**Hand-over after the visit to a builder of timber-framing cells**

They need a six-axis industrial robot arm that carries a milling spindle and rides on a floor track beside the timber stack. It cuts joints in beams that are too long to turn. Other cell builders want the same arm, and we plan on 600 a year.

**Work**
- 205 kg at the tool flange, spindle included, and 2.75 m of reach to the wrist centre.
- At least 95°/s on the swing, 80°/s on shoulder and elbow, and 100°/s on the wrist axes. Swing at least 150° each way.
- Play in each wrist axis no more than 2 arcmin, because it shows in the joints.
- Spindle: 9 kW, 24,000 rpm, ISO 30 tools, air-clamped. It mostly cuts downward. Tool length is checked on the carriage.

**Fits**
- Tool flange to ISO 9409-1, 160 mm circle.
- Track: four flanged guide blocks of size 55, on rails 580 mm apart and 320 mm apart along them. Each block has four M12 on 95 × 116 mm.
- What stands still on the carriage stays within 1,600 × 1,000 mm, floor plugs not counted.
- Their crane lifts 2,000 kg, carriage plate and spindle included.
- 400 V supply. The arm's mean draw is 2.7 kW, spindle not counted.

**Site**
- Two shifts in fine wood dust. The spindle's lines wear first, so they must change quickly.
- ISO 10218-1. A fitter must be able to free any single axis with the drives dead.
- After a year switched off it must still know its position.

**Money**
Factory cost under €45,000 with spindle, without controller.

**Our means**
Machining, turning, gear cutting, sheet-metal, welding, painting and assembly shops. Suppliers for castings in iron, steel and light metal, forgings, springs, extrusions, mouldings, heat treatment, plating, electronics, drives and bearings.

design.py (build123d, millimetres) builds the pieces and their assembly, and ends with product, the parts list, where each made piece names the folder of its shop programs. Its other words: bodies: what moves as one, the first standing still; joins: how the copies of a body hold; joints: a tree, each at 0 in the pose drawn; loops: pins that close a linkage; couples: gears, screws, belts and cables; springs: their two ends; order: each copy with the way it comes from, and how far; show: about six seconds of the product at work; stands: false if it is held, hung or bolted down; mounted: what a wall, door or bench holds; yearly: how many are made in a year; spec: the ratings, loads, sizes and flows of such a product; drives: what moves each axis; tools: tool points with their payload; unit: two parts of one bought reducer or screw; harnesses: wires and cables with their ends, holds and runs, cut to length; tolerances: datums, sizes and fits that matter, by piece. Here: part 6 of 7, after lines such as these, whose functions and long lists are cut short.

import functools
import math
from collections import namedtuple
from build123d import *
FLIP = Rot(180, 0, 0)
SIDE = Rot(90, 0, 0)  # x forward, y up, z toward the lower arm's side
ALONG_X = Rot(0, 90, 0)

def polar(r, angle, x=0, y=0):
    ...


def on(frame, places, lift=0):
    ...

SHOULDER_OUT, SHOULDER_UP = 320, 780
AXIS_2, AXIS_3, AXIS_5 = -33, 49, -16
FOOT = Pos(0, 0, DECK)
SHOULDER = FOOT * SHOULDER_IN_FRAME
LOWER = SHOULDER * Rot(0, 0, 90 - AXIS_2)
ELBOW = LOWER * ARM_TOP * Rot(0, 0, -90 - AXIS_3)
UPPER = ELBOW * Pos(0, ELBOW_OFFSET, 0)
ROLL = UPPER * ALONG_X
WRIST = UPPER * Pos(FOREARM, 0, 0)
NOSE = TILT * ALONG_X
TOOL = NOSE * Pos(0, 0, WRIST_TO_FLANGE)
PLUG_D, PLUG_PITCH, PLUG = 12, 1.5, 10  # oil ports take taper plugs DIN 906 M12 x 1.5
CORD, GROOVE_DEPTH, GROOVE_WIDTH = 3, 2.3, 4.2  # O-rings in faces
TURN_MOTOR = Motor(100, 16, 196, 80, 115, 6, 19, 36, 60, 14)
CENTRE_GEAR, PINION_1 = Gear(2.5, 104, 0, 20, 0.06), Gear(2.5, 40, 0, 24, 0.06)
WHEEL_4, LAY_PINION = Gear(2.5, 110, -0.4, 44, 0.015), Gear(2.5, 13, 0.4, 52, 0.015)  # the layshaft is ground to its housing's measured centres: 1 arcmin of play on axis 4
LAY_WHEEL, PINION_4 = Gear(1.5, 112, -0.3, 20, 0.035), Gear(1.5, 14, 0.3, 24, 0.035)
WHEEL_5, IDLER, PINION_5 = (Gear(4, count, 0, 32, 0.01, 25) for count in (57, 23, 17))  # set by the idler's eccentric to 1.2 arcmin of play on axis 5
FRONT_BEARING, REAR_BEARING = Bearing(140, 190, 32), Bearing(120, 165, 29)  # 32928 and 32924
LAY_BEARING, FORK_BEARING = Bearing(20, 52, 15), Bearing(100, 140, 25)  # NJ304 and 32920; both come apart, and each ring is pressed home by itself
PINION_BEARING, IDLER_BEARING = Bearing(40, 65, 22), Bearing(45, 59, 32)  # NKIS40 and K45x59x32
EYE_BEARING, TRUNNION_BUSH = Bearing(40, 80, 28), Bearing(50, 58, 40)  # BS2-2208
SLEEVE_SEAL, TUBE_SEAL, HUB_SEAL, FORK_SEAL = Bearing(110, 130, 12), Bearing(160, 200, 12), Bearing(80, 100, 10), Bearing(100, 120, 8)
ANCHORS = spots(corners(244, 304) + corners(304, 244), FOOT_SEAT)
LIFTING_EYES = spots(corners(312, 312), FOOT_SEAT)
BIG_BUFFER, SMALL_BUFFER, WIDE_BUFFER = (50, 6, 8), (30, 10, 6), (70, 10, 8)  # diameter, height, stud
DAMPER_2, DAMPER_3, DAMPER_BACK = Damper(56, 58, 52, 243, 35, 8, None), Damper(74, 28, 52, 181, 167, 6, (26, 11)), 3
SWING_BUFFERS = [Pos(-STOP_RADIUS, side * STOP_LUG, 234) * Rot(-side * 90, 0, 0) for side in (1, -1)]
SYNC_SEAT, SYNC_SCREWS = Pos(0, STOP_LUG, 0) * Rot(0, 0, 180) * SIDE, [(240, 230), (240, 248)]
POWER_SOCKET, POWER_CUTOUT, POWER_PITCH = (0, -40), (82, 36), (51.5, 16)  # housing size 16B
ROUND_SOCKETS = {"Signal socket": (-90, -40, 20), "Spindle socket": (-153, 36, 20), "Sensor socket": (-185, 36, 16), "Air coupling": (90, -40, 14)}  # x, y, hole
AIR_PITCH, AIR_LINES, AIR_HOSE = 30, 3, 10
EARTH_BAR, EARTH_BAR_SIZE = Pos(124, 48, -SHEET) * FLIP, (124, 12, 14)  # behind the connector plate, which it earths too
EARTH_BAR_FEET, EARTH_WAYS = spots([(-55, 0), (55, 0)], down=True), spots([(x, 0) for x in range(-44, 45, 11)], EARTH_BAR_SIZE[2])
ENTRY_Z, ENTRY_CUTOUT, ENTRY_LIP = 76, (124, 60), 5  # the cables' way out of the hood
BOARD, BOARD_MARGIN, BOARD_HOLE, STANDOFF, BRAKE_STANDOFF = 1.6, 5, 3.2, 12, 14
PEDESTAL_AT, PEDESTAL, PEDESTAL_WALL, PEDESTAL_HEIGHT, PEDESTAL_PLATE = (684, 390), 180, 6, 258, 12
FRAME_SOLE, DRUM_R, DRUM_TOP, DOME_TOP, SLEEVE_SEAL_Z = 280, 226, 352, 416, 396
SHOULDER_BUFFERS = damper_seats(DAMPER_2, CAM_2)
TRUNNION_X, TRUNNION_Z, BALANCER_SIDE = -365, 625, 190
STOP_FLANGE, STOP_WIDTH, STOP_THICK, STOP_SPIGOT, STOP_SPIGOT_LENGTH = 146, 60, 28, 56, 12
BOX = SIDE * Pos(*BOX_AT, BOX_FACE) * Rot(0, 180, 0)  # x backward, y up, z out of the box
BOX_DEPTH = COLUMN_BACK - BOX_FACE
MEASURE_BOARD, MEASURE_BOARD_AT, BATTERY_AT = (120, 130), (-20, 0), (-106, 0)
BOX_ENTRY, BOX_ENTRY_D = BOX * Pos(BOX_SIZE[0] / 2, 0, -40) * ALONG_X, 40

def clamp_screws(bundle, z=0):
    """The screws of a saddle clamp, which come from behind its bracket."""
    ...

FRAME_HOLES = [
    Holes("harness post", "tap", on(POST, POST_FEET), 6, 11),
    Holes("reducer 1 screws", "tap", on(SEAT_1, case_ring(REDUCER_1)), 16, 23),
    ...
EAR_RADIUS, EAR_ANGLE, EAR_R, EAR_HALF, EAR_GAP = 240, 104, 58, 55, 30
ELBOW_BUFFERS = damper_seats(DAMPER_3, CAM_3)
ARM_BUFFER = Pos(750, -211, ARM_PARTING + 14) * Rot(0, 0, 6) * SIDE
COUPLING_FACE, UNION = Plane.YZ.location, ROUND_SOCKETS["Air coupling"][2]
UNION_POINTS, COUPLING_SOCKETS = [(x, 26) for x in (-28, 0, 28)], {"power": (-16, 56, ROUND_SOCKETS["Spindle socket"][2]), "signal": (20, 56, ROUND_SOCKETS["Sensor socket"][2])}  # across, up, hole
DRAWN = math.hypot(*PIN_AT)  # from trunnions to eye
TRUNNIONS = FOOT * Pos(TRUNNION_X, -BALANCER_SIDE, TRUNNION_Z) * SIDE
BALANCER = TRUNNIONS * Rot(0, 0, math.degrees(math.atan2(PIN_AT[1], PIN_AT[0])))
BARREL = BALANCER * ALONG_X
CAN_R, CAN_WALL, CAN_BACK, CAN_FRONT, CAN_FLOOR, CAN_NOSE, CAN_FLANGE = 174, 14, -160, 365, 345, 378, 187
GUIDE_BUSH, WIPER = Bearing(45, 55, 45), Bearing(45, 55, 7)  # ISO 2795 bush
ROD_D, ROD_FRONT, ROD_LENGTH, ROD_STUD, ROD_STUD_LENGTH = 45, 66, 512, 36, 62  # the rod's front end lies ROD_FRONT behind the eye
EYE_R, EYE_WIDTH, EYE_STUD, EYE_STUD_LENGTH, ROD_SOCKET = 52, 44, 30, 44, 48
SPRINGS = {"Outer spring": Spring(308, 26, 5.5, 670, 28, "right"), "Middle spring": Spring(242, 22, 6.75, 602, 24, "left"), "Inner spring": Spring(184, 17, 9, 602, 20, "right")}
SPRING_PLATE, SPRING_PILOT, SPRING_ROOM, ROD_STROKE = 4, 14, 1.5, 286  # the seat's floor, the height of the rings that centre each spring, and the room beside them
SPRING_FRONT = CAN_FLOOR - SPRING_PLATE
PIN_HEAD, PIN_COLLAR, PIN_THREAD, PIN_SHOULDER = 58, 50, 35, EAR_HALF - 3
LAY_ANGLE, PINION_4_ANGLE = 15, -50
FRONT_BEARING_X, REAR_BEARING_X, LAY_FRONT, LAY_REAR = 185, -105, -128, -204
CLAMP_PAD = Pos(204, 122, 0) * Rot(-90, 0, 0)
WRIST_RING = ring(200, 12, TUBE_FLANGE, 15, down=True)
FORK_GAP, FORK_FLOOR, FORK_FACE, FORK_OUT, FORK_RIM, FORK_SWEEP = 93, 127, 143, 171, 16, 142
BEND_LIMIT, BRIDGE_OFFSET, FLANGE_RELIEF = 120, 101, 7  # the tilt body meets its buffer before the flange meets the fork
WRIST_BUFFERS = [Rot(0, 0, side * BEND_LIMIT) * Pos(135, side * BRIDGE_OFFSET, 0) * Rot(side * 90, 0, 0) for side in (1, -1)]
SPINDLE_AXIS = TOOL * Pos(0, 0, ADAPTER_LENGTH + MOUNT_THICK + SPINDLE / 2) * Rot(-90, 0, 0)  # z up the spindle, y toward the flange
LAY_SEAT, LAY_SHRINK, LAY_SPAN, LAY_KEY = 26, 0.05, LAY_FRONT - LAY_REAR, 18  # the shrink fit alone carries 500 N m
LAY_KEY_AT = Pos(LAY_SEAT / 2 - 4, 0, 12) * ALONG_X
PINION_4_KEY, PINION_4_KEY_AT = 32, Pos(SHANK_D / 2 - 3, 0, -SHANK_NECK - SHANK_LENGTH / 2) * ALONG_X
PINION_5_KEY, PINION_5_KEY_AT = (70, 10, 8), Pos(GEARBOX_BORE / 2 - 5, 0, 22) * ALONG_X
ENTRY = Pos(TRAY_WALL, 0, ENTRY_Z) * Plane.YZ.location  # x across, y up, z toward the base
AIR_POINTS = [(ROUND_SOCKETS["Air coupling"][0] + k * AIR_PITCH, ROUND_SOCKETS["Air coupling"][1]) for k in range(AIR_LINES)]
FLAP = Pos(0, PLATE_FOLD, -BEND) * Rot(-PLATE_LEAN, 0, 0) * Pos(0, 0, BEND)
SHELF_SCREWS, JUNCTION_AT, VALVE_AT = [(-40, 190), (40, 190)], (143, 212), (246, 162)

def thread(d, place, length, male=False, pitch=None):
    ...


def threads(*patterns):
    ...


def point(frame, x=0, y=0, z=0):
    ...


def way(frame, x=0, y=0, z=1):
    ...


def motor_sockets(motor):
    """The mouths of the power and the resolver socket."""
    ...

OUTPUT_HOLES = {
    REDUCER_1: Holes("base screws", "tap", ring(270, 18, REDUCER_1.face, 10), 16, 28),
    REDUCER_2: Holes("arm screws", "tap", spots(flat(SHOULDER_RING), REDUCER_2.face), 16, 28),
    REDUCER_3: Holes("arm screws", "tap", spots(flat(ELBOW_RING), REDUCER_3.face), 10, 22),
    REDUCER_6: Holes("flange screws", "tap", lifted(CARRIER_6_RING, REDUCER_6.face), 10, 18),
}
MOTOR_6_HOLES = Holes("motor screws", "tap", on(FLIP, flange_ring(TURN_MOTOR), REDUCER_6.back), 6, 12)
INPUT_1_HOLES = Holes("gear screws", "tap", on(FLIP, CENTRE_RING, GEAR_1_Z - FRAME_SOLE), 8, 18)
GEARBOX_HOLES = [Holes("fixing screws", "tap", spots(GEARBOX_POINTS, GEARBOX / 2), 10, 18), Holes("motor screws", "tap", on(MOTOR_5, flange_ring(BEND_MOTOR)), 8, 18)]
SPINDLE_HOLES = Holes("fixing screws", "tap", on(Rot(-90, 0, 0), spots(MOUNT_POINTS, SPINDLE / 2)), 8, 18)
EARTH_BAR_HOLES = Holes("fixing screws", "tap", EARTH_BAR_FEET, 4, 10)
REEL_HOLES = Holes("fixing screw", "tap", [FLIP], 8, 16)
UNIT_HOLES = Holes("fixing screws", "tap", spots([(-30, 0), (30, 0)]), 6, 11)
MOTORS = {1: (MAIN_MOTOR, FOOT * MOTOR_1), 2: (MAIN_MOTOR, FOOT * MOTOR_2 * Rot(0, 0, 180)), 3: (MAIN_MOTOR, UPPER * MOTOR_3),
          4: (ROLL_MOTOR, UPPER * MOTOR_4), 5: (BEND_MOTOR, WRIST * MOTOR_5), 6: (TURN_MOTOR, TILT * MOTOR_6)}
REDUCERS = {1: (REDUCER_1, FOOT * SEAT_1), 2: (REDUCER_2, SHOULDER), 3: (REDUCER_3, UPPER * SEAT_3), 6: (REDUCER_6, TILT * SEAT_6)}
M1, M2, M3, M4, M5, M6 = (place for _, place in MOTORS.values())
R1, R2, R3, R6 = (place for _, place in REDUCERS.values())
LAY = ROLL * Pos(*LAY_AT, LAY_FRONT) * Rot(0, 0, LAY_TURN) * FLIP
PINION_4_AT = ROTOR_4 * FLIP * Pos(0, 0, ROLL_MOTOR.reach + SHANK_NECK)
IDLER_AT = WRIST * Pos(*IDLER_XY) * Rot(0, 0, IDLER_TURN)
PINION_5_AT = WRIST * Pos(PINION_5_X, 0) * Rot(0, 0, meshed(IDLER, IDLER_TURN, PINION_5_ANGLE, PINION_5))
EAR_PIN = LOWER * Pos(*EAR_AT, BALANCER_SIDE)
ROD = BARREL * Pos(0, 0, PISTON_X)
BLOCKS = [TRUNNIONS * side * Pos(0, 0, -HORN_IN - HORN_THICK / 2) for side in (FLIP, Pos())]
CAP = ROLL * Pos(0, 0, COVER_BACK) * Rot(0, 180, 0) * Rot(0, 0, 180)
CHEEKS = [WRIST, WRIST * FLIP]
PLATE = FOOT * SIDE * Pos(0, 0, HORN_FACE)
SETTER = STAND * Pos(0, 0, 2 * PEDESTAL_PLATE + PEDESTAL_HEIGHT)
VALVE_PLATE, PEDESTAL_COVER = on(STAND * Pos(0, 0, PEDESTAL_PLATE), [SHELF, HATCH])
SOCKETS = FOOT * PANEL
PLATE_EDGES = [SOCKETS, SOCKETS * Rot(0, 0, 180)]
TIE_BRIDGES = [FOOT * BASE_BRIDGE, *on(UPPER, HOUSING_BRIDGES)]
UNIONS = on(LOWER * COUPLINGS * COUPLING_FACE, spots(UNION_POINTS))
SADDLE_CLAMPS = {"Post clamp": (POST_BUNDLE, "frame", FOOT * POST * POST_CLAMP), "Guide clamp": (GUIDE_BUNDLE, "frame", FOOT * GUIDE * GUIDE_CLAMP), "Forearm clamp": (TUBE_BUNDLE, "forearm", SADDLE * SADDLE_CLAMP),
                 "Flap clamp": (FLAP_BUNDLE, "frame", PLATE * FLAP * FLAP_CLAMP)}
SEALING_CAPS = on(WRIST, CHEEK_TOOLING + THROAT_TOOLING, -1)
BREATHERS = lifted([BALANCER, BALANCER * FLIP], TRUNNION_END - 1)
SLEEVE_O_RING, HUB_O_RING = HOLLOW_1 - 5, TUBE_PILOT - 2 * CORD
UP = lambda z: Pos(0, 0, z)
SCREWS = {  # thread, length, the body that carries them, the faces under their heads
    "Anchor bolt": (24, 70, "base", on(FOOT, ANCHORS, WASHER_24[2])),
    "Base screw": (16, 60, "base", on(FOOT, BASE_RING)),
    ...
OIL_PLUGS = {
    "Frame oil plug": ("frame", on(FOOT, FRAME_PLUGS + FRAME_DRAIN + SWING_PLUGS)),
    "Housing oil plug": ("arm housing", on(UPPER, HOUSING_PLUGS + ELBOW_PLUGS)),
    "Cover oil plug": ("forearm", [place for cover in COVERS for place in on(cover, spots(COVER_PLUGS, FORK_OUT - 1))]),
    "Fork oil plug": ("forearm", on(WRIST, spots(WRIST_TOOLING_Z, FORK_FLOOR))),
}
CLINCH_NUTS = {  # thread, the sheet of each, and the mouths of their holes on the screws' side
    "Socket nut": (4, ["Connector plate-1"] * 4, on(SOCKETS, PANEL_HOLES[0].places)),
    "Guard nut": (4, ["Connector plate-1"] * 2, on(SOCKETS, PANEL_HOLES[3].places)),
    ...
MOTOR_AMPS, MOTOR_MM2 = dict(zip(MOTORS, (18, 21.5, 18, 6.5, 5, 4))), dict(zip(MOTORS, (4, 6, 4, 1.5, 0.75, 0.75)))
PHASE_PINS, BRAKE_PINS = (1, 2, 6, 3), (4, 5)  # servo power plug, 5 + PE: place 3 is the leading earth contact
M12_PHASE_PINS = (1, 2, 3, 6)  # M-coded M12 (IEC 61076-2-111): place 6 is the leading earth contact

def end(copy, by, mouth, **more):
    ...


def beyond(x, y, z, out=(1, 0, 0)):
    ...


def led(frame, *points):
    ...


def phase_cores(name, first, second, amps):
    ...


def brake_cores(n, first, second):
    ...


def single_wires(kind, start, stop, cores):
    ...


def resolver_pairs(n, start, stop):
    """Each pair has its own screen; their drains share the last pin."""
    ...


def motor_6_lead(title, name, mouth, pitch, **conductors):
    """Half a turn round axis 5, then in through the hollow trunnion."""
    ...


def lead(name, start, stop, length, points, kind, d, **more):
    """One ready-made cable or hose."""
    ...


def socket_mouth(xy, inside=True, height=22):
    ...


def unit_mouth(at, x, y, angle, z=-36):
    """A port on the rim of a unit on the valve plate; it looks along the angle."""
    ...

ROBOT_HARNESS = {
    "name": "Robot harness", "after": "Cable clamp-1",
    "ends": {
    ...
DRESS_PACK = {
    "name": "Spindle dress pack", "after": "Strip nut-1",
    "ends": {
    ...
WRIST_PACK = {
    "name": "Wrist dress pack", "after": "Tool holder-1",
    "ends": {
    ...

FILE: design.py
FLOOR_CABLES = {
    "name": "Floor cables",
    "ends": {
        "power": end("Power socket-1", "heavy-duty 32", socket_mouth(POWER_SOCKET, False, 28)), "signal": end("Signal socket-1", "M23 12", socket_mouth(ROUND_SOCKETS["Signal socket"], False)),
        "inverter": end("Spindle socket-1", "M23 6", socket_mouth(ROUND_SOCKETS["Spindle socket"], False), exit=[0, 0, 1]),
        "inputs": end("Sensor socket-1", "M12 8", socket_mouth(ROUND_SOCKETS["Sensor socket"], False), exit=[0, 0, 1]),
        **{f"air{k}": end(f"Air coupling-{k}", "fitting", socket_mouth(xy, False)) for k, xy in enumerate(AIR_POINTS, 1)},
        "cabinet": beyond(-1300, 0, 24),
    },
    "holds": {"gather": {"at": [-860, 0, 72], "along": [-1, 0, -0.15]}},
    "runs": [["power", 186, "gather"], ["signal", 220, "gather"], ["inverter", 470, [-690, 153, 262], [-745, 140, 200], [-760, 70, 100], "gather"], ["inputs", 530, [-670, 185, 268], [-755, 175, 210], [-765, 85, 95], "gather"],
             ["air1", 275, "gather"], ["air2", 292, "gather"], ["air3", 312, "gather"], {"via": ["gather", 445, "cabinet"], "cover": "spiral"}],
    "cables": [{"kind": kind, "d": d, "from": start, "to": "cabinet", **more} for start, kind, d, more in [
        ("power", "robot power cable", 28, {"amps": MOTOR_AMPS[2]}), ("signal", "grey screened signal cable", 10, {"amps": 0.3}), ("inverter", "orange screened motor cable", 10, {"amps": 17}),
        ("inputs", "green sensor cable", 7, {"amps": 0.3}), *((f"air{k}", "blue PU hose", AIR_HOSE, {}) for k in (1, 2, 3))]],
}
MOTOR_6_MOUTHS, EARTH_CONTACT = motor_sockets(TURN_MOTOR), socket_mouth(POWER_SOCKET) * Pos(34, 0)
HARNESSES = [
    motor_6_lead("Motor 6 lead", "motor6", MOTOR_6_MOUTHS[0], 1.8,
                 wires=single_wires("0.75 mm2 PTFE 600 V", "plug", "motor", phase_cores(6, M12_PHASE_PINS, M12_PHASE_PINS, MOTOR_AMPS[6]) + brake_cores(6, BRAKE_PINS, BRAKE_PINS))),
    motor_6_lead("Resolver 6 lead", "resolver6", MOTOR_6_MOUTHS[1], 1, cables=resolver_pairs(6, "plug", "motor")),
    ROBOT_HARNESS, DRESS_PACK, WRIST_PACK, FLOOR_CABLES,
    {"name": "Inlet earth lead", "after": "Earth bar screw-1", "runs": [["socket", 170, *led(SOCKETS, (44, -25, -70), (70, 30, -70)), "bar"]], "wires": [["PE", "socket.PE", "bar.1", "6 mm2 flex green-yellow"]],
     "ends": {"socket": end("Power socket-1", "ferrule", EARTH_CONTACT, pins={"PE": point(EARTH_CONTACT)}), "bar": end("Earth bar-1", "ferrule", SOCKETS * EARTH_BAR * EARTH_WAYS[0])}},
    {"name": "Battery lead", "after": "Battery-1", "runs": [["battery", 70, "board"]], "wires": [["BATTERY", "battery.1", "board.1", "AWG24 red", 0.001], ["GND", "battery.2", "board.2", "AWG24 black", 0.001]],
     "ends": {"battery": end("Battery-1", "lead", FOOT * BOX * Pos(BATTERY_AT[0], -24, 36 - BOX_DEPTH), pitch=3), "board": {"board": "Measurement board-1", "ref": "J8"}}},
    lead("Pedestal cable", end("Junction box-1", "lead", unit_mouth(JUNCTION_AT, -30, -58, -90)), beyond(380, 444, 40), 290, [[534, 444, 74]], "grey 12x0.5 control cable", 14, amps=1),
    lead("Valve lead", end("Junction box-1", "lead", unit_mouth(JUNCTION_AT, 48, 45, 0)), end("Air valve block-1", "lead", unit_mouth(VALVE_AT, 0, 41, 90)), 90, [], "blue 4x0.34 cable", 6, amps=0.3),
    lead("Valve hose", end("Air valve block-1", "fitting", unit_mouth(VALVE_AT, 48, -10, 0)), beyond(290, 470, 32), 215, [], "blue PU hose", 8),
    lead("Blow-off hose", end("Air valve block-1", "fitting", unit_mouth(VALVE_AT, -20, -30, -90)), end("Tool setter-1", "fitting", SETTER * Pos(-19, 0, 14) * Rot(0, -90, 0)), 440,
         [[470, 380, 130], [520, 372, 300]], "blue PU hose", 6),
    lead("Setter lead", end("Tool setter-1", "lead", SETTER * Pos(0, 19, 8) * Rot(-90, 0, 0)), end("Junction box-1", "lead", unit_mouth(JUNCTION_AT, 10, -58, -90, -16)), 440,
         [[682, 485, 310], [655, 500, 230], [590, 500, 150], [542, 475, 145]], "grey 4x0.25 cable", 4, amps=0.05),
]


# ================================================================ product
def each(*names):
    """Every copy of these pieces; a name with its number stands for that copy alone."""
    counts = {**SEVERAL, **{name: len(row[-1]) for name, row in {**SCREWS, **OIL_PLUGS, **CLINCH_NUTS}.items()}}
    return [copy for name in names for copy in ([name] if name[-1].isdigit() else [f"{name}-{k + 1}" for k in range(counts.get(name, 1))])]


def motor_unit(n, rotor=False):
    return [f"Motor {n} {part}" for part in ("stator", "brake", "resolver", "cover") + ("rotor",) * rotor]


def reducer_unit(n):
    return [f"Reducer {n} {part}" for part in ("case", "main bearing", "carrier", "input")]


def rings(bearing, copy=""):
    return [f"{bearing} inner ring{copy}", f"{bearing} outer ring{copy}"]


def carried(body, *names):
    return each(*names, *(name for name, row in {**SCREWS, **OIL_PLUGS}.items() if row[-2] == body))


def put(names, frame=None, travel=0):
    """A step of assembly: the pieces come in along the frame's z, from its far side if the travel is negative."""
    names = [names] if isinstance(names, str) else names
    step = {"put": names if names[0][0] == "@" else each(*names)}
    return {**step, "from": way(frame, 0, 0, travel), "travel": abs(travel)} if travel else step


def fasten(*names):
    """Steps that drive these screws or plugs, one step for each way in."""
    steps = {}
    for name in names:
        row = {**SCREWS, **OIL_PLUGS}[name]
        for copy, place in zip(each(name), row[-1]):
            steps.setdefault((name, *(round(v, 3) for v in way(place))), {"put": [], "from": way(place), "travel": row[1] + 50 if name in SCREWS else 30})["put"].append(copy)
    return list(steps.values())


def singly(name, places, travel):
    return [put(f"{name}-{k + 1}", place, travel) for k, place in enumerate(places)]


def from_outside(name, places, travel, centre, reach=150):
    """Steps for pieces that come in sideways, toward the axis of centre, before they go home along their own."""
    steps = []
    for copy, place in zip(each(name), places):
        x, y, _ = (centre.inverse() * place).position
        steps.append({"put": [copy], "path": [[travel * v for v in way(place)], [reach * v for v in way(centre, x, y, 0)]]})
    return steps


def group(name, *steps):
    return {"group": name, "steps": list(steps)}


def clinched(sheet):
    """Steps that press a sheet's nuts in."""
    return [put(sheet), *(put(copy, place, -8) for name, (_, sheets, places) in CLINCH_NUTS.items() for copy, owner, place in zip(each(name), sheets, places) if owner == sheet)]


def fit_motor(n, pinion=None):
    place = MOTORS[n][1]
    bench = [put(motor_unit(n, True)), *([put(pinion, place, -90)] if pinion else []), put(f"Motor {n} O-ring", place, -110)]
    return [group(f"motor {n}", *bench), put(f"@motor {n}", place, 110), *fasten(f"Motor {n} screw")]


def fit_reducer(n, *bench):
    place = REDUCERS[n][1]
    return [group(f"reducer {n}", put(reducer_unit(n)), put(f"Reducer {n} O-ring", place, -100), *bench), put(f"@reducer {n}", place, 280), *fasten(f"Reducer {n} screw")]


def hinge(name, fixed, moving, frame, limits=None, pose=0):
    joint = {"name": name, "type": "hinge", "on": fixed, "moves": moving, "at": point(frame), "axis": way(frame)}
    return {**joint, "range": [v - pose for v in limits]} if limits else joint


def mesh(follows, drive, wheel, pinion, between):
    return {"follows": follows, "drive": drive, "ratio": -wheel.teeth / pinion.teeth, "between": each(*between)}


def fit_at(frame, d, band="H7", **more):
    return {"at": point(frame), "d": d, "size": band, **more}


def gear_centre(frame, d, band="H7"):
    """A seat that sets a centre distance; it is fine bored or jig ground."""
    return fit_at(frame, d, band, position=0.04)


def bands(*features):
    return {"general": "ISO 2768-mK", "features": list(features)}


def made(material, finish, *names):
    return {name: {"folder": name.lower().replace(" ", "_"), "material": material, "finish": finish} for name in names}


def bought(what, finish, material="steel", **more):
    return {"bought": what, "finish": finish, "material": material, **more}


def bought_motor(n, rating, grams):
    what = f"AC servo motor 400 V {rating}, with resolver, thermistor and 24 V brake {BRAKES[n]} N m"
    shares = {"stator": 0.6, "rotor": 0.23, "brake": 0.12, "resolver": 0.01, "cover": 0.04}
    return {**{f"Motor {n} {part}": bought(what, BLACK if part in ("stator", "cover") else "steel", grams=round(grams * share)) for part, share in shares.items()},
            f"Motor {n} O-ring": bought(f"ORING {MOTORS[n][0].spigot}x{CORD}", "black rubber", "rubber NBR")}


def bought_reducer(n, what, finish, grams):
    reducer = REDUCERS[n][0]
    what = f"{what}, ratio {RATIOS[n]}, with two angular-contact main bearings"
    return {f"Reducer {n} case": bought(what, finish, grams=round(0.3 * grams), threads=threads(MOTOR_6_HOLES) * (n == 6)),
            f"Reducer {n} carrier": bought(what, "steel", grams=round(0.67 * grams), threads=threads(OUTPUT_HOLES[reducer])),
            f"Reducer {n} input": bought(what, "steel", threads=threads(INPUT_1_HOLES) * (n == 1)),
            f"Reducer {n} main bearing": bought(what, "steel"),
            f"Reducer {n} O-ring": bought(f"ORING {reducer.case}x{CORD}", "black rubber", "rubber NBR")}


def bought_bearing(name, what, size, grams):
    return {ring_name: bought(f"{what} {size.bore} x {size.outside} x {size.width}", "steel", grams=grams // 2) for ring_name in rings(name)}


def bought_seal(size):
    return bought(f"radial shaft seal {size.bore} x {size.outside} x {size.width}", "black rubber", "rubber FKM")


def bought_buffer(d, height, stud):
    return bought(f"polyurethane stop buffer {d} x {height}, 60 Shore D, with M{stud} stud", "black rubber", "TPU", threads=[thread(stud, Pos(), 1.5 * stud, True)])


def bought_damper(damper):
    return bought("polyurethane stop buffer {} x {} x {}, 60 Shore D, bonded to a steel back plate".format(*damper), "black rubber", "TPU")


def bought_bulkhead(name, what, pitch, d=0):
    d = d or ROUND_SOCKETS[name][2]
    return {name: bought(what, "nickel", "brass", threads=[thread(d, Pos(), 14, True, pitch)]), f"{name} nut": bought(f"lock nut M{d} x {pitch}", "nickel", "brass", threads=[thread(d, UP(4), 4, pitch=pitch)])}


ORANGE, BLACK, GREY = "#cf6430 paint", "#26282b paint", "#5d6b75 paint"
IRON, GEAR_STEEL, MILD = "ductile iron", "case-hardening steel 16MnCr5", "mild steel S235"
RATIOS, BRAKES = {1: 71, 2: 236, 3: 220, 5: 40, 6: 101}, {1: 60, 2: 60, 3: 60, 4: 26, 5: 14, 6: 9}  # of the bought gearing
SEVERAL = {"Anchor washer": 8, "Lifting eye": 4, "Standoff": 4, "Board spacer": 4, "Shoulder washer": 20, **dict.fromkeys(["Air coupling", "Air coupling nut", "Hose union", "Hose union nut"], AIR_LINES), "Tie bridge": len(TIE_BRIDGES), "Sealing cap": len(SEALING_CAPS),
           **dict.fromkeys(["Swing buffer", "Shoulder buffer", "Elbow buffer", "Wrist buffer", "Arm cable bracket", "Bearing block", "Trunnion bush", "Guide ring", "Gear cover dowel",
                            "Fork seal", "Wrist cover", "Wrist gasket", "Breather", "Plate seal", *rings("Layshaft bearing"), *rings("Fork bearing"), *(f"Reducer {n} main bearing" for n in REDUCERS)], 2)}
ROLL_BEARINGS = ((FRONT_BEARING_X, FRONT_BEARING), (REAR_BEARING_X, REAR_BEARING))

BULKHEADS, ARM_BULKHEADS = list(ROUND_SOCKETS), ["Hose union", *(f"Arm {name} socket" for name in COUPLING_SOCKETS)]
DEAD_CENTRE = math.hypot(SHOULDER_OUT - TRUNNION_X, SHOULDER_UP - TRUNNION_Z) - EAR_RADIUS

PIECES = {
    **made(IRON, ORANGE, "Base", "Turning frame", "Lower arm", "Balancer housing", "Arm housing", "Forearm tube", "Wrist housing", "Tilt body", "Bearing block"),
    **made("aluminium A356", ORANGE, "Gear cover", "Rear cap", "Wrist cover"),
    **made(GEAR_STEEL, "steel", "Centre gear", "Swing pinion", "Roll wheel", "Layshaft", "Lay wheel", "Roll pinion", "Bend wheel", "Idler gear", "Idler eccentric", "Bend pinion"),
    **made("alloy steel 42CrMo4", "steel", "Idler pin"),
    **made("steel C45", "steel", "Cable trunnion", "Eye spacer", "Piston", "Spring seat"),
    **made("steel C45", ORANGE, "Guide tube"),
    **made("alloy steel 42CrMo4", ORANGE, "Rod eye", "Eye pin", "Stop pin"),
    **made("alloy steel 42CrMo4", "chrome", "Pull rod"),
    **made("alloy steel 42CrMo4", "nickel", "Tool flange"),
    **made("aluminium 6061-T6", "aluminium", "Cable sleeve"),
    **made("acetal (POM)", "black plastic", "Cable liner"),
    **made("spring steel", "blackened steel", *SPRINGS),
    **made("aluminium 6061-T6", "#33373c paint", "Spindle adapter", "Spindle mount"),
    **made("aluminium 5052-H32", ORANGE, "Box cover", "Tilt cover"),
    **made("stainless steel 304", "stainless steel", "Connector hood", "Hood tray"),
    **made(MILD, "zinc steel", "Connector plate", "Button guard", "Sync plate", "Socket bracket", "Tie bridge", "Harness post", "Arm cable bracket", "Coupling bracket", "Valve plate"),
    **made(MILD, ORANGE, "End plate", "Cable guide", "Pedestal foot", "Pedestal tube", "Pedestal lid", "Pedestal cover"),
    **made(MILD, "blackened steel", "Cable saddle"),
    **made("steel DC01", ORANGE, "End cover"),
    **made(MILD, GREY, "Cable plate", "Cable strip", "Saddle plate"),
    **made(MILD, "#3a3f44 paint", "Carriage plate"),
    **made("rubber NBR", "black rubber", "Box gasket", "Wrist gasket", "Button membrane"),
    **made("FR4", "green plastic", "Measurement board", "Brake release board"),
    **{name: {"bought": f"ISO4762 M{d}x{length} class 12.9 with thread lock", "finish": "blackened steel"} for name, (d, length, _, _) in SCREWS.items()},
    **{name: {"bought": f"CLINCH M{d}"} for name, (d, _, _) in CLINCH_NUTS.items()},
    "Earth screw": {"bought": "ISO4762 M6x10", "finish": "zinc steel"}, "Arm earth screw": {"bought": "ISO4762 M6x8", "finish": "zinc steel"},
    "Anchor bolt": bought("socket cap screw M24 x 70 class 8.8", "blackened steel", threads=[thread(24, Pos(), 70, True)]),
    **{name: bought("taper screw plug DIN 906 M12 x 1.5 with thread sealant", "zinc steel", threads=[thread(PLUG_D, Pos(), PLUG, True, PLUG_PITCH)]) for name in OIL_PLUGS},
    "Sealing cap": bought("press-in sealing cap DIN 443, 10 mm", "zinc steel"), "Breather": bought("flush sintered breather plug M12 x 1.5", "phosphor bronze", "sintered bronze", threads=[thread(PLUG_D, Pos(), PLUG, True, PLUG_PITCH)]),
    **bought_motor(1, "18 A 32 N m 3600 rpm", 29000), **bought_motor(2, "21.5 A 36 N m 3600 rpm", 30000), **bought_motor(3, "18 A 32 N m 3600 rpm", 29000),
    **bought_motor(4, "6.5 A 20 N m 2000 rpm", 16000), **bought_motor(5, "5 A 11 N m 2800 rpm", 9500), **bought_motor(6, "4 A 7.5 N m 3300 rpm", 6500),
    **bought_reducer(1, "hollow cycloidal reducer 3100 N m with drain plug", ORANGE, 68000), **bought_reducer(2, "cycloidal reducer 7000 N m", BLACK, 92000),
    **bought_reducer(3, "cycloidal reducer 4900 N m", BLACK, 47000), **bought_reducer(6, "oil-filled cycloidal reducer 650 N m", "#dfe3e8 paint", 8000),
    **{f"Angle gearbox {part}": bought(f"hypoid right-angle gearbox with planetary first stage, 420 N m, ratio {RATIOS[5]}", "steel", grams=grams, threads=threads(*GEARBOX_HOLES) * (part == "case"))
       for part, grams in (("case", 7000), ("input", 400), ("output", 1600))},
    **bought_bearing("Front bearing", "tapered roller bearing 32928", FRONT_BEARING, 2550), **bought_bearing("Rear bearing", "tapered roller bearing 32924", REAR_BEARING, 1800),
    **bought_bearing("Layshaft bearing", "cylindrical roller bearing NJ304", LAY_BEARING, 150), **bought_bearing("Fork bearing", "tapered roller bearing 32920", FORK_BEARING, 1150),
    **bought_bearing("Pinion bearing", "needle roller bearing NKIS40", PINION_BEARING, 280), **bought_bearing("Eye bearing", "sealed spherical roller bearing BS2-2208", EYE_BEARING, 570),
    "Idler needle bearing": bought("needle roller bearing cage K45x59x32", "steel", grams=150),
    "Fork shim": bought("shim ring DIN 988 100 x 120 x 1", "steel"),  # its thickness is picked to preload the fork bearings
    "Fork sealing ring": bought("sheet steel bearing sealing ring (Nilos) 32920 AV", "zinc steel"),
    "Trunnion bush": bought("plain bearing bush 50 x 58 x 40", "phosphor bronze", "sintered bronze"),
    "Guide ring": bought("oil-impregnated plain bearing bush ISO 2795 {} x {} x {}".format(*GUIDE_BUSH), "phosphor bronze", "sintered bronze"),
    "Rod wiper": bought("metal-cased rod wiper seal {} x {} x {}".format(*WIPER), "black rubber", "rubber NBR"),
    **{name: bought(f"ORING {d}x{CORD}", "black rubber", "rubber NBR") for name, d in (("Sleeve O-ring", SLEEVE_O_RING), ("Hub O-ring", HUB_O_RING))},
    **{name: bought("serrated lock washer DIN 6798 A 6.4", "zinc steel") for name in ("Earth washer", "Arm earth washer")},
    "Sleeve seal": bought_seal(SLEEVE_SEAL), "Forearm seal": bought_seal(TUBE_SEAL), "Hub seal": bought_seal(HUB_SEAL), "Fork seal": bought_seal(FORK_SEAL),
    "Swing buffer": bought_buffer(*BIG_BUFFER), "Shoulder buffer": bought_damper(DAMPER_2), "Elbow buffer": bought_damper(DAMPER_3), "Wrist buffer": bought_buffer(*SMALL_BUFFER),
    "Arm buffer": bought_buffer(*WIDE_BUFFER),
    "Forearm locknut": bought("bearing locknut KML24 M120 x 2 with thread lock", "steel", threads=[thread(REAR_BEARING.bore, UP(20), 20, pitch=2)]),
    "Eye locknut": bought("bearing locknut KM7 M35 x 1.5 with thread lock", "steel", threads=[thread(PIN_THREAD, UP(8), 8, pitch=1.5)]),
    "Piston nut": bought("all-metal lock nut M36 x 3", "steel", threads=[thread(ROD_STUD, UP(29), 29, pitch=3)]),
    "Lifting eye": bought("eye bolt DIN 580 M16", "zinc steel", threads=[thread(16, Pos(), 27, True)]),
    "Anchor washer": {"bought": "ISO7089 M24"}, "Shoulder washer": {"bought": "ISO7089 M16"}, "Strip nut": {"bought": "ISO4032 M8"}, "Standoff": {"bought": f"STANDOFF M3x{BRAKE_STANDOFF}"},
    "Base dowel": {"bought": "ISO2338 16x40"}, "Diamond pin": bought("hardened and ground diamond locating pin 16 x 40, shank r6", "blackened steel"), "Gear cover dowel": {"bought": "ISO2338 8x20"}, "Bend wheel dowel": {"bought": "ISO2338 10x24"}, "Flange dowel": {"bought": "ISO2338 12x24"},
    "Roll pinion key": bought(f"parallel key DIN 6885 A 5 x 5 x {PINION_4_KEY}", "steel"),
    "Layshaft key": bought(f"parallel key DIN 6885 A 8 x 7 x {LAY_KEY}", "steel"), "Bend pinion key": bought("parallel key DIN 6885 A {1} x {2} x {0}".format(*PINION_5_KEY), "steel"),
    "Board spacer": bought("hexagon spacer M3 x 12, male and female", "brass", "brass", threads=[thread(3, Pos(), 6, True), thread(3, UP(STANDOFF), 7)]),
    "Battery": bought("lithium backup battery pack 3.6 V 17 Ah with protection, thermistor and holder", "blue plastic", "PVC", grams=130),
    "Spring reel": bought("spring reel 25 N with 0.8 m of cord and a hose clip", "black plastic", "PA6", grams=380, threads=threads(REEL_HOLES)),
    "Grommet": bought("split rubber cable grommet 40 x 17", "black rubber", "rubber NBR"),
    "Entry grommet": bought("split rubber multi-cable entry grommet {} x {}, IP54".format(*ENTRY_CUTOUT), "black rubber", "rubber NBR"),
    "Plate seal": bought("self-adhesive closed-cell EPDM foam sealing strip 3 x 5", "black rubber", "foam"),
    "Cable clamp": bought("two-piece cable clamp DIN 3015", "#cf6430 plastic", "PP"),
    **{name: bought(f"rubber-lined steel saddle clamp {bundle} mm with two M6 weld nuts", ORANGE if name == "Guide clamp" else BLACK, threads=[thread(6, place, 8) for place in clamp_screws(bundle)])
       for name, (bundle, _, _) in SADDLE_CLAMPS.items()},
    "Earth bar": bought(f"brass earth terminal bar, {len(EARTH_WAYS)} ways to 10 mm2", "brass", "brass", threads=threads(EARTH_BAR_HOLES)),
    "Power socket": bought("modular heavy-duty bulkhead socket 16B, 9 poles of 40 A, 24 of 10 A and earth, 400 V", "grey paint", "aluminium", grams=300),
    **bought_bulkhead("Signal socket", "M23 bulkhead socket 12 poles", 1.5), **bought_bulkhead("Spindle socket", "M23 bulkhead power socket 6 poles", 1.5),
    **bought_bulkhead("Sensor socket", "M12 bulkhead socket 8 poles", 1.5), **bought_bulkhead("Air coupling", "bulkhead push-in air coupling 10 mm", 1), **bought_bulkhead("Hose union", "bulkhead push-in air coupling 10 mm", 1, UNION),
    **bought_bulkhead("Arm power socket", "M23 bulkhead power socket 6 poles", 1.5, COUPLING_SOCKETS["power"][2]), **bought_bulkhead("Arm signal socket", "M12 bulkhead socket 8 poles", 1.5, COUPLING_SOCKETS["signal"][2]),
    "Junction box": bought("terminal box 120 x 100 x 84 IP65", "#8a909a paint", "aluminium", grams=700, threads=threads(UNIT_HOLES)),
    "Air valve block": bought("air valve block with filter, regulator and 24 V blow-off valve", "#a9b2ba paint", "aluminium", grams=600, threads=threads(UNIT_HOLES)),
    "Tool setter": bought("tool length setter with blow-off nozzle and M12 stud", "stainless steel", grams=450, threads=[thread(12, Pos(), PEDESTAL_PLATE, True)]),
    **{f"Spindle {part}": bought("milling spindle motor 400 V 9 kW 7 N m 24000 rpm, ISO 30, with clamp valve", finish, "aluminium", grams=grams, threads=threads(SPINDLE_HOLES) * (part == "housing"))
       for part, finish, grams in (("housing", "#aeb4bf paint", 17000), ("nose", "#3c4046 paint", 5000), ("shaft", "steel", 6000), ("valve", "#3c4046 paint", 400))},
    **{name: bought("preset tool: ISO 30 ER40 collet holder with spiral router cutter 12 x 55", finish) for name, finish in (("Tool holder", "blackened steel"), ("Cutter", "steel"))},
}
for name in ("Reducer 1 screw", "Shoulder screw", "Shoulder washer", "Elbow screw", "Wrist screw", "End plate screw", "End cover screw", "Guide tube screw", "Gear cover screw", "Rear cap screw", "Cable guide screw"):
    PIECES[name]["finish"] = ORANGE  # painted with the arm
for name in ("Cable plate screw", "Hood screw", "Connector plate screw", "Saddle screw"):
    PIECES[name]["finish"] = "zinc steel"
for name, planned in {
    "Turning frame": threads(*FRAME_HOLES),
    "Pull rod": [thread(ROD_STUD, UP(-8), ROD_STUD_LENGTH - 8, True, 3), thread(EYE_STUD, UP(ROD_LENGTH), ROD_SOCKET, pitch=2)],
    "Rod eye": [thread(EYE_STUD, ALONG_X * UP(-ROD_FRONT - 5), EYE_STUD_LENGTH - 5, True, 2)],
}.items():
    PIECES[name]["threads"] = planned

CLAMP_WAYS = {"Post clamp": [[0, 0, 25], [40, 50, 0], [0, 0, 600]], "Guide clamp": [[0, 30, 0], [100, 0, 0]], "Forearm clamp": [[length * v for v in way(UPPER, *along)] for length, along in ((20, (0, 0, -1)), (300, (1, 0, 0)))]}
WHEEL_4_WAY = [[length * v for v in way(ROLL, *along)] for length, along in ((3.7, (0, 0, -1)), (1.2, (*polar(-1, LAY_ANGLE), 0)), (110, (0, 0, -1)))]  # its teeth pass the rib of the layshaft's rear ring a little out of mesh
ROBOT_STEPS = [  # the robot is built and wired on an assembly stand that holds its feet and leaves the base open from below
    group("swing",
          put("Turning frame"), put("Sleeve seal", FOOT, -140),
          *fit_reducer(1, put("Centre gear", FOOT, 30), *fasten("Centre gear screw")),
          put("Base", FOOT, -80), *fasten("Base screw"), group("sleeve", put("Cable sleeve"), put("Sleeve O-ring", FOOT, 200)), put("@sleeve", FOOT, -420), *fasten("Sleeve screw"),
          put("Tie bridge-1", FOOT, -120), *fasten("Base bridge screw")),
    put("@swing"), {"put": each("Stop pin"), "path": [[0, 0, -STOP_SPIGOT_LENGTH - 2], [150, 0, 0]]}, *fasten("Stop pin screw"),
    *singly("Swing buffer", SWING_BUFFERS, 20), put("Sync plate", SYNC_SEAT, 10), *fasten("Sync plate screw"),
    put("Harness post", FOOT, 600), *fasten("Harness post screw"), *fit_motor(1, "Swing pinion"), *fit_reducer(2), *fit_motor(2), *fasten("Frame oil plug"),
    group("lower arm", put("Lower arm"), put("Arm buffer", LOWER * ARM_BUFFER, 20), *singly("Shoulder buffer", on(LOWER, SHOULDER_BUFFERS), 16), *singly("Elbow buffer", on(LOWER, ELBOW_BUFFERS), 16), *fasten("Shoulder buffer screw", "Elbow buffer screw")),
    put("@lower arm", LOWER, 100), put("Shoulder washer", LOWER, 30), *fasten("Shoulder screw"),
    group("bracket 1", *clinched("Arm cable bracket-1")), put("@bracket 1", LOWER * ALONG_X, 520),
    group("bracket 2", *clinched("Arm cable bracket-2")), put("@bracket 2", LOWER * ALONG_X, 220), *fasten("Arm bracket screw"),
    group("couplings", *clinched("Coupling bracket-1"), put(ARM_BULKHEADS, UNIONS[0], 20), put([f"{name} nut" for name in ARM_BULKHEADS], UNIONS[0], -20)),
    {"put": ["@couplings"], "path": [[length * v for v in way(LOWER, *along)] for length, along in ((5, (0, 0, 1)), (50, (0, -1, 0)), (225, (1, 0, 0)), (200, (0, 0, 1)))]}, *fasten("Coupling bracket screw"),
    {"put": each("Spring reel"), "path": [[length * v for v in way(LOWER, *along)] for length, along in ((100, (0, 0, 1)), (300, (-4, 1, 0)), (200, (0, 0, 1)))]}, *fasten("Reel screw"),
    group("balancer",  # a press holds the springs down until the end plate is on, and a jack draws the rod out to the eye pin
          put("Balancer housing"), *singly("Breather", BREATHERS, 20),
          group("guide", put("Guide tube"), put("Guide ring-1", BARREL, 60), put("Guide ring-2", BARREL, -60), put("Rod wiper", BARREL, 20)), put("@guide", BARREL, 220), *fasten("Guide tube screw"),
          *(put(name, BARREL, -520) for name in ("Spring seat", *SPRINGS)),
          group("piston", put("Pull rod"), put("Piston", BARREL, -80), put("Piston nut", BARREL, -40)), put("@piston", BARREL, -640),
          group("eye", put("Rod eye"), put(rings("Eye bearing"), BALANCER, 40)), put("@eye", BARREL, 50),
          put("End plate", BARREL, -40), *fasten("End plate screw"), put("End cover", BARREL, -30), *fasten("End cover screw"),
          *(step for k, block in enumerate(BLOCKS, 1) for step in (group(f"block {k}", put(f"Bearing block-{k}"), put(f"Trunnion bush-{k}", block, 45)), put(f"@block {k}", block, -50))),
          put("Eye spacer", BALANCER, -25)),
    put("@balancer", ALONG_X, -160), *fasten("Bearing block screw"), put("Eye pin", LOWER, 130), {"put": each("Eye locknut"), "path": [[0, 16, 0], [-20, 0, -100], [0, -500, 0]]},
    group("upper arm",
          put("Arm housing"), *fit_reducer(3),
          put(rings("Front bearing"), ROLL, 60), put("Forearm seal", ROLL, 20), put("Forearm tube", ROLL, 420), put(rings("Rear bearing"), ROLL, -100), put("Forearm locknut", ROLL, -70),
          put("Layshaft bearing outer ring-1", LAY, 60),
          group("layshaft", put("Layshaft"), put("Layshaft key", LAY * LAY_KEY_AT, 10), put("Lay wheel", LAY, -45), put("Layshaft bearing inner ring-1", LAY, -20), put("Layshaft bearing inner ring-2", LAY, 20)), put("@layshaft", LAY, 70),
          group("roll wheel", put("Roll wheel"), put("Hub O-ring", ROLL, 20), put("Cable liner", ROLL, 100)), {"put": ["@roll wheel"], "path": WHEEL_4_WAY}, *fasten("Roll wheel screw"),
          put("Gear cover dowel", ROLL, -20),
          group("gear cover", put("Gear cover"), put("Layshaft bearing outer ring-2", LAY, -60)), put("@gear cover", ROLL, -90), *fasten("Gear cover screw"), put("Hub seal", ROLL, -20),
          group("roll pinion", put("Roll pinion"), put("Roll pinion key", PINION_4_AT * PINION_4_KEY_AT, 10)), *fit_motor(4, "@roll pinion"), *fasten("Housing oil plug"),
          put(["Tie bridge-2", "Tie bridge-3"], M3, 30), *fasten("Housing bridge screw"), *fit_motor(3),
          group("saddle", *clinched("Cable saddle-1")), put("@saddle", ROLL, 340), put("Saddle plate", UPPER, 20), *fasten("Saddle screw")),
    put("@upper arm", UPPER, -80), *fasten("Elbow screw"),
    put("Board spacer", FOOT * BOX, 20), put("Measurement board", FOOT * BOX, 100), *fasten("Measurement board screw"), put("Battery", FOOT * BOX, 100), *fasten("Battery screw"),
    group("connector hood", put("Connector hood"), put("Hood tray", FOOT, -200), put("Entry grommet", ENTRY, 20)), put("@connector hood", SOCKETS, 80), *fasten("Hood screw"),
    put("Grommet", BOX_ENTRY, 25), put("Cable guide", SIDE, 40), *fasten("Cable guide screw"), put("Cable clamp", UPPER * CLAMP_PAD, 30), *fasten("Cable clamp screw"),
    *(step for name, path in CLAMP_WAYS.items() for step in ({"put": each(name), "path": path}, *fasten(f"{name} screw"))),
    put("Earth washer", FOOT, -120), *fasten("Earth screw"), put("Arm earth washer", LOWER, 20), *fasten("Arm earth screw"),
    group("wrist",
          put("Wrist housing"), *singly("Sealing cap", SEALING_CAPS, 14), *singly("Wrist buffer", on(WRIST, WRIST_BUFFERS), 14),
          group("bend drive", put([f"Angle gearbox {part}" for part in ("case", "input", "output")]), *fit_motor(5)),
          {"put": ["@bend drive"], "path": [[5 * v for v in way(WRIST, 0, 0, -1)], [360 * v for v in way(WRIST, -1, 0, 0)]]}, *fasten("Gearbox screw", "Fork oil plug"),
          group("tilt body", put("Tilt body"), *fit_reducer(6, *fit_motor(6)), put("Tilt cover", NOSE, -20), *fasten("Tilt cover screw")), put("@tilt body", NOSE, 260),
          *singly("Fork seal", CHEEKS, 60), *singly("Fork bearing outer ring", CHEEKS, 50),
          put("Bend wheel dowel", WRIST, 70), group("bend wheel", put("Bend wheel"), put("Fork bearing inner ring-1", WRIST, -50)), put("@bend wheel", WRIST, 70),
          group("trunnion", put("Cable trunnion"), *(put(name, WRIST, 50) for name in ("Fork shim", "Fork sealing ring", "Fork bearing inner ring-2"))), put("@trunnion", WRIST, -70),
          *fasten("Bend wheel screw", "Trunnion screw"),
          group("bend pinion", put("Bend pinion"), put(rings("Pinion bearing"), WRIST, -160), put("Bend pinion key", PINION_5_AT * PINION_5_KEY_AT, 10)), put("@bend pinion", WRIST, 180),
          put("Idler pin", WRIST, 70), group("idler", put("Idler gear"), put("Idler needle bearing", WRIST, 40)), put("@idler", WRIST, 40), put("Idler eccentric", WRIST, 40), *fasten("Eccentric screw"),
          put("Socket bracket", WRIST, -40), *fasten("Socket bracket screw"), put("Tool flange", TOOL, 30), *fasten("Tool flange screw")),
    put("@wrist", ROLL, 120), *from_outside("Wrist screw", on(ROLL, WRIST_RING), 46, ROLL),
    put("Box gasket", FOOT * BOX, 20), put("Box cover", FOOT * BOX, 20), *fasten("Box cover screw"), put("Rear cap", CAP, 40), *fasten("Rear cap screw"),
    *singly("Wrist gasket", CHEEKS, 40), *singly("Wrist cover", CHEEKS, 40), *fasten("Wrist cover screw", "Cover oil plug"),
    put("Cable plate", PLATE, 20), put("Cable strip", PLATE, 20), *fasten("Cable plate screw"), put("Strip nut", PLATE, -14), put("Flap clamp", PLATE * FLAP, 40), *fasten("Flap clamp screw"),
    put("Flange dowel", TOOL, 20), put("Spindle adapter", TOOL, 30), *fasten("Adapter screw"), put("Spindle mount", TOOL, 20), *fasten("Mount screw"),
    put([f"Spindle {part}" for part in ("housing", "nose", "shaft", "valve")], TOOL, 30), *from_outside("Spindle screw", SCREWS["Spindle screw"][-1], 60, TOOL), put(["Tool holder", "Cutter"], SPINDLE_AXIS, -60),
    group("connector plate",
          *clinched("Connector plate-1"), put("Standoff", SOCKETS, 20), put("Power socket", SOCKETS, 30), *fasten("Power socket screw"), put(BULKHEADS, SOCKETS, 20), put([f"{name} nut" for name in BULKHEADS], SOCKETS, -20),
          put("Earth bar", SOCKETS, -20), *fasten("Earth bar screw"), put("Brake release board", SOCKETS, -30), *fasten("Brake board screw"), put("Button membrane", SOCKETS, 20), put("Button guard", SOCKETS, 20), *fasten("Guard screw"),
          *singly("Plate seal", [edge * SIDE for edge in PLATE_EDGES], -10)),
    put("@connector plate", SOCKETS, 80), *fasten("Connector plate screw"),
    *from_outside("Lifting eye", on(FOOT, LIFTING_EYES), 60, FOOT, 500),
]
ORDER = [
    put("Carriage plate"), put(["Base dowel", "Diamond pin"], FOOT, 30), group("robot", *ROBOT_STEPS), put("@robot", FOOT, 100),
    *from_outside("Anchor washer", on(FOOT, ANCHORS), 10, FOOT, 500), *from_outside("Anchor bolt", on(FOOT, ANCHORS), 110, FOOT, 500),
    group("pedestal", put("Pedestal foot"), put("Pedestal tube", FOOT, 20), put("Pedestal lid", FOOT, 20)), put("@pedestal", FOOT, 40), *fasten("Pedestal screw"), put("Tool setter", FOOT, 20),
    put("Valve plate", VALVE_PLATE, 20), put(["Junction box", "Air valve block"], VALVE_PLATE, -30), *fasten("Valve plate screw"),
    put("Pedestal cover", PEDESTAL_COVER, 20), *fasten("Pedestal cover screw"),
]

product = {
    "name": "Six-axis industrial robot arm with milling spindle",
    "yearly": 600,
    "pieces": PIECES,
    "bodies": {
        "base": ["Carriage plate-1", "Base-1"],
        "frame": carried("frame", "Turning frame", "Reducer 1 case", "Reducer 1 main bearing", "Reducer 1 O-ring", "Sleeve seal", "Stop pin", *motor_unit(1), "Motor 1 O-ring", *motor_unit(2), "Motor 2 O-ring",
                         "Reducer 2 case", "Reducer 2 main bearing", "Reducer 2 O-ring", "Board spacer", "Measurement board", "Battery", "Grommet", "Box gasket", "Box cover",
                         "Harness post", "Post clamp", "Cable guide", "Guide clamp", "Cable plate", "Flap clamp", "Cable strip", "Strip nut", "Bearing block", "Trunnion bush"),
        "centre gear": carried("centre gear", "Centre gear", "Reducer 1 input"),
        "rotor 1": each("Motor 1 rotor", "Swing pinion"),
        "rotor 2": each("Motor 2 rotor", "Reducer 2 input"),
        "lower arm": carried("lower arm", "Lower arm", "Reducer 2 carrier", "Reducer 3 carrier", "Shoulder washer", "Arm cable bracket", "Bracket nut", "Spring reel", "Arm earth washer", "Eye pin", "Eye locknut", "Eye spacer", "Eye bearing inner ring",
                             "Shoulder buffer", "Elbow buffer", "Arm buffer", "Coupling bracket", "Coupling bracket nut", *ARM_BULKHEADS, *(f"{name} nut" for name in ARM_BULKHEADS)),
        "balancer": carried("balancer", "Balancer housing", "End plate", "End cover", "Guide tube", "Guide ring", "Rod wiper", "Breather", "Spring seat", *SPRINGS),  # the springs swing with the housing, and their rear ends follow the piston
        "pull rod": each("Pull rod", "Piston", "Piston nut", "Rod eye", "Eye bearing outer ring"),
        "arm housing": carried("arm housing", "Arm housing", "Reducer 3 case", "Reducer 3 main bearing", "Reducer 3 O-ring", *motor_unit(3), "Motor 3 O-ring", *motor_unit(4), "Motor 4 O-ring",
                               "Cable clamp", "Tie bridge-2", "Tie bridge-3", "Layshaft bearing outer ring", "Gear cover", "Gear cover dowel", "Hub seal", "Rear cap", "Front bearing outer ring", "Rear bearing outer ring", "Forearm seal"),
        "rotor 3": each("Motor 3 rotor", "Reducer 3 input"),
        "rotor 4": each("Motor 4 rotor", "Roll pinion", "Roll pinion key"),
        "layshaft": each("Layshaft", "Layshaft key", "Lay wheel", "Layshaft bearing inner ring"),
        "forearm": carried("forearm", "Forearm tube", "Roll wheel", "Hub O-ring", "Front bearing inner ring", "Rear bearing inner ring", "Forearm locknut", "Saddle plate", "Cable saddle", "Forearm clamp", "Cable liner", "Saddle nut", "Socket bracket", "Wrist housing", *motor_unit(5), "Motor 5 O-ring",
                           "Angle gearbox case", "Pinion bearing outer ring", "Idler pin", "Idler eccentric", "Sealing cap", "Fork bearing outer ring", "Fork seal", "Wrist gasket", "Wrist cover", "Wrist buffer"),
        "rotor 5": each("Motor 5 rotor", "Angle gearbox input"),
        "bend pinion": each("Bend pinion", "Bend pinion key", "Angle gearbox output", "Pinion bearing inner ring"),
        "idler": each("Idler gear", "Idler needle bearing"),
        "tilt body": carried("tilt body", "Tilt body", "Tilt cover", "Bend wheel", "Bend wheel dowel", "Cable trunnion", "Fork sealing ring", "Fork shim", "Fork bearing inner ring", *motor_unit(6), "Motor 6 O-ring", "Reducer 6 case", "Reducer 6 main bearing", "Reducer 6 O-ring"),
        "rotor 6": each("Motor 6 rotor", "Reducer 6 input"),
        "tool flange": carried("tool flange", "Tool flange", "Reducer 6 carrier", "Flange dowel", "Spindle adapter", "Spindle mount", "Spindle housing", "Spindle nose", "Spindle valve"),
        "spindle shaft": each("Spindle shaft", "Tool holder", "Cutter"),
    },
    "joins": [
        *([*each(a, b), "press"] for a, b in [
            ("Swing pinion", "Motor 1 rotor"), ("Roll pinion", "Motor 4 rotor"), ("Lay wheel", "Layshaft"), ("Idler pin", "Wrist housing"), ("Bend pinion", "Angle gearbox output"),
            ("Pinion bearing inner ring", "Bend pinion"), ("Pinion bearing outer ring", "Wrist housing"), ("Eye bearing outer ring", "Rod eye"),
            ("Front bearing inner ring", "Forearm tube"), ("Front bearing outer ring", "Arm housing"), ("Rear bearing inner ring", "Forearm tube"), ("Rear bearing outer ring", "Arm housing"),
            ("Layshaft bearing inner ring-1", "Layshaft"), ("Layshaft bearing inner ring-2", "Layshaft"), ("Layshaft bearing outer ring-1", "Arm housing"), ("Layshaft bearing outer ring-2", "Gear cover"),
            ("Fork bearing inner ring-1", "Bend wheel"), ("Fork bearing inner ring-2", "Cable trunnion"), ("Trunnion bush-1", "Bearing block-1"), ("Trunnion bush-2", "Bearing block-2"),
            ("Sleeve seal", "Turning frame"), ("Forearm seal", "Arm housing"), ("Hub seal", "Gear cover"), ("Flange dowel", "Tool flange"), ("Bend wheel dowel", "Tilt body"),
            *((copy, "Wrist housing") for copy in each("Fork bearing outer ring", "Fork seal", "Sealing cap")), *((copy, "Guide tube") for copy in each("Guide ring", "Rod wiper")),
            *((copy, "Carriage plate") for copy in each("Base dowel", "Diamond pin")),
            *((copy, "Arm housing") for copy in each("Gear cover dowel")), *((copy, "Connector plate") for copy in each("Standoff")),
            *(pair for name, (_, sheets, _) in CLINCH_NUTS.items() for pair in zip(each(name), sheets))]),
        ["Pedestal tube-1", "Pedestal foot-1", "weld"], ["Pedestal lid-1", "Pedestal tube-1", "weld"],  # MIG fillets
        ["Hood tray-1", "Connector hood-1", "weld"],  # TIG seam, tight all round
        *([copy, "Connector plate-1", "glue"] for copy in each("Plate seal")),
        ["Tool holder-1", "Spindle shaft-1", "clamp"],  # drawbar
    ],
    "joints": [  # the ranges are the bare arm's; the controller keeps the spindle off the robot and the floor
        hinge("axis 1", "base", "frame", FOOT * UP(FRAME_SOLE), (-170, 170)),
        hinge("axis 2", "frame", "lower arm", SHOULDER * FLIP, (-65, 85), AXIS_2),
        hinge("axis 3", "lower arm", "arm housing", ELBOW * FLIP, (-180, 70), AXIS_3),
        hinge("axis 4", "arm housing", "forearm", ROLL, (-300, 300)),
        hinge("axis 5", "forearm", "tilt body", WRIST * FLIP, (-BEND_LIMIT, BEND_LIMIT), AXIS_5),
        hinge("axis 6", "tilt body", "tool flange", R6, (-360, 360)),
        hinge("spindle", "tool flange", "spindle shaft", SPINDLE_AXIS * FLIP),
        hinge("centre gear", "frame", "centre gear", FOOT * UP(FRAME_SOLE)),
        hinge("layshaft", "arm housing", "layshaft", LAY * FLIP),
        hinge("idler", "forearm", "idler", IDLER_AT * UP(FORK_FACE) * FLIP),
        hinge("bend pinion", "forearm", "bend pinion", PINION_5_AT * UP(FORK_GAP) * FLIP),
        *(hinge(f"rotor {n}", body, f"rotor {n}", MOTORS[n][1]) for n, body in enumerate(("frame", "frame", "arm housing", "arm housing", "forearm", "tilt body"), 1)),
        hinge("balancer", "frame", "balancer", TRUNNIONS),
        {"name": "pull rod", "type": "slide", "on": "balancer", "moves": "pull rod", "at": point(BARREL, z=CAN_FLOOR), "axis": way(BARREL), "range": [DEAD_CENTRE - 1 - DRAWN, DEAD_CENTRE + ROD_STROKE - DRAWN]},
    ],
    "loops": [{"between": ["pull rod", "lower arm"], "at": point(EAR_PIN), "axis": way(EAR_PIN)}],
    "couples": [
        {"follows": "centre gear", "drive": "axis 1", "ratio": -RATIOS[1], "between": each("Reducer 1 input", "Reducer 1 carrier"), "unit": True},
        *({"follows": f"rotor {n}", "drive": f"axis {n}", "ratio": RATIOS[n], "between": each(f"Reducer {n} input", f"Reducer {n} carrier"), "unit": True} for n in (2, 3, 6)),
        mesh("rotor 1", "centre gear", CENTRE_GEAR, PINION_1, ["Swing pinion", "Centre gear"]),
        mesh("layshaft", "axis 4", WHEEL_4, LAY_PINION, ["Layshaft", "Roll wheel"]),
        mesh("rotor 4", "layshaft", LAY_WHEEL, PINION_4, ["Roll pinion", "Lay wheel"]),
        mesh("idler", "axis 5", WHEEL_5, IDLER, ["Idler gear", "Bend wheel"]),
        mesh("bend pinion", "idler", IDLER, PINION_5, ["Bend pinion", "Idler gear"]),
        {"follows": "rotor 5", "drive": "bend pinion", "ratio": RATIOS[5], "between": each("Angle gearbox input", "Angle gearbox output"), "unit": True},
    ],
    "springs": [{"copy": f"{name}-1", "from": ["balancer", point(BARREL, z=SPRING_FRONT)], "to": ["pull rod", point(ROD, z=-spring.seat)]} for name, spring in SPRINGS.items()],
    "drives": [
        *({"joint": f"axis {n}", "by": each(f"Motor {n} stator", f"Motor {n} rotor"), "rated": rated, "peak": peak, "speed": speed, "brake": True}
          for n, (rated, peak, speed) in enumerate([(3100, 7500, 110), (7000, 17500, 90), (4900, 12000, 90), (1290, 3200, 170), (1290, 3200, 120), (640, 1600, 190)], 1)),
        {"joint": "spindle", "by": each("Spindle housing", "Spindle shaft"), "rated": 7, "peak": 10, "speed": 144000},
    ],
    "tools": [{"on": "Tool flange-1", "at": point(TOOL), "payload_kg": 205}],  # the 45 kg of spindle and adapter are part of it, and are counted on top here
    "harnesses": HARNESSES,
    "order": ORDER,
    "show": [
        {"move": {"axis 1": -62, "axis 2": 62, "axis 3": -30, "axis 5": -32}, "seconds": 1.4},
        {"move": {"axis 2": 74, "axis 3": -28, "axis 5": -46, "spindle": 1440}, "seconds": 0.6},
        {"move": {"axis 1": -115, "spindle": 5760}, "seconds": 1.4, "steady": True},
        {"move": {"axis 1": -40, "axis 2": 85, "axis 3": -55, "axis 4": 50, "axis 5": -20, "axis 6": 45, "spindle": 7200}, "seconds": 1.5},
        {"move": {f"axis {n}": 0 for n in MOTORS}, "seconds": 1.5},
    ],
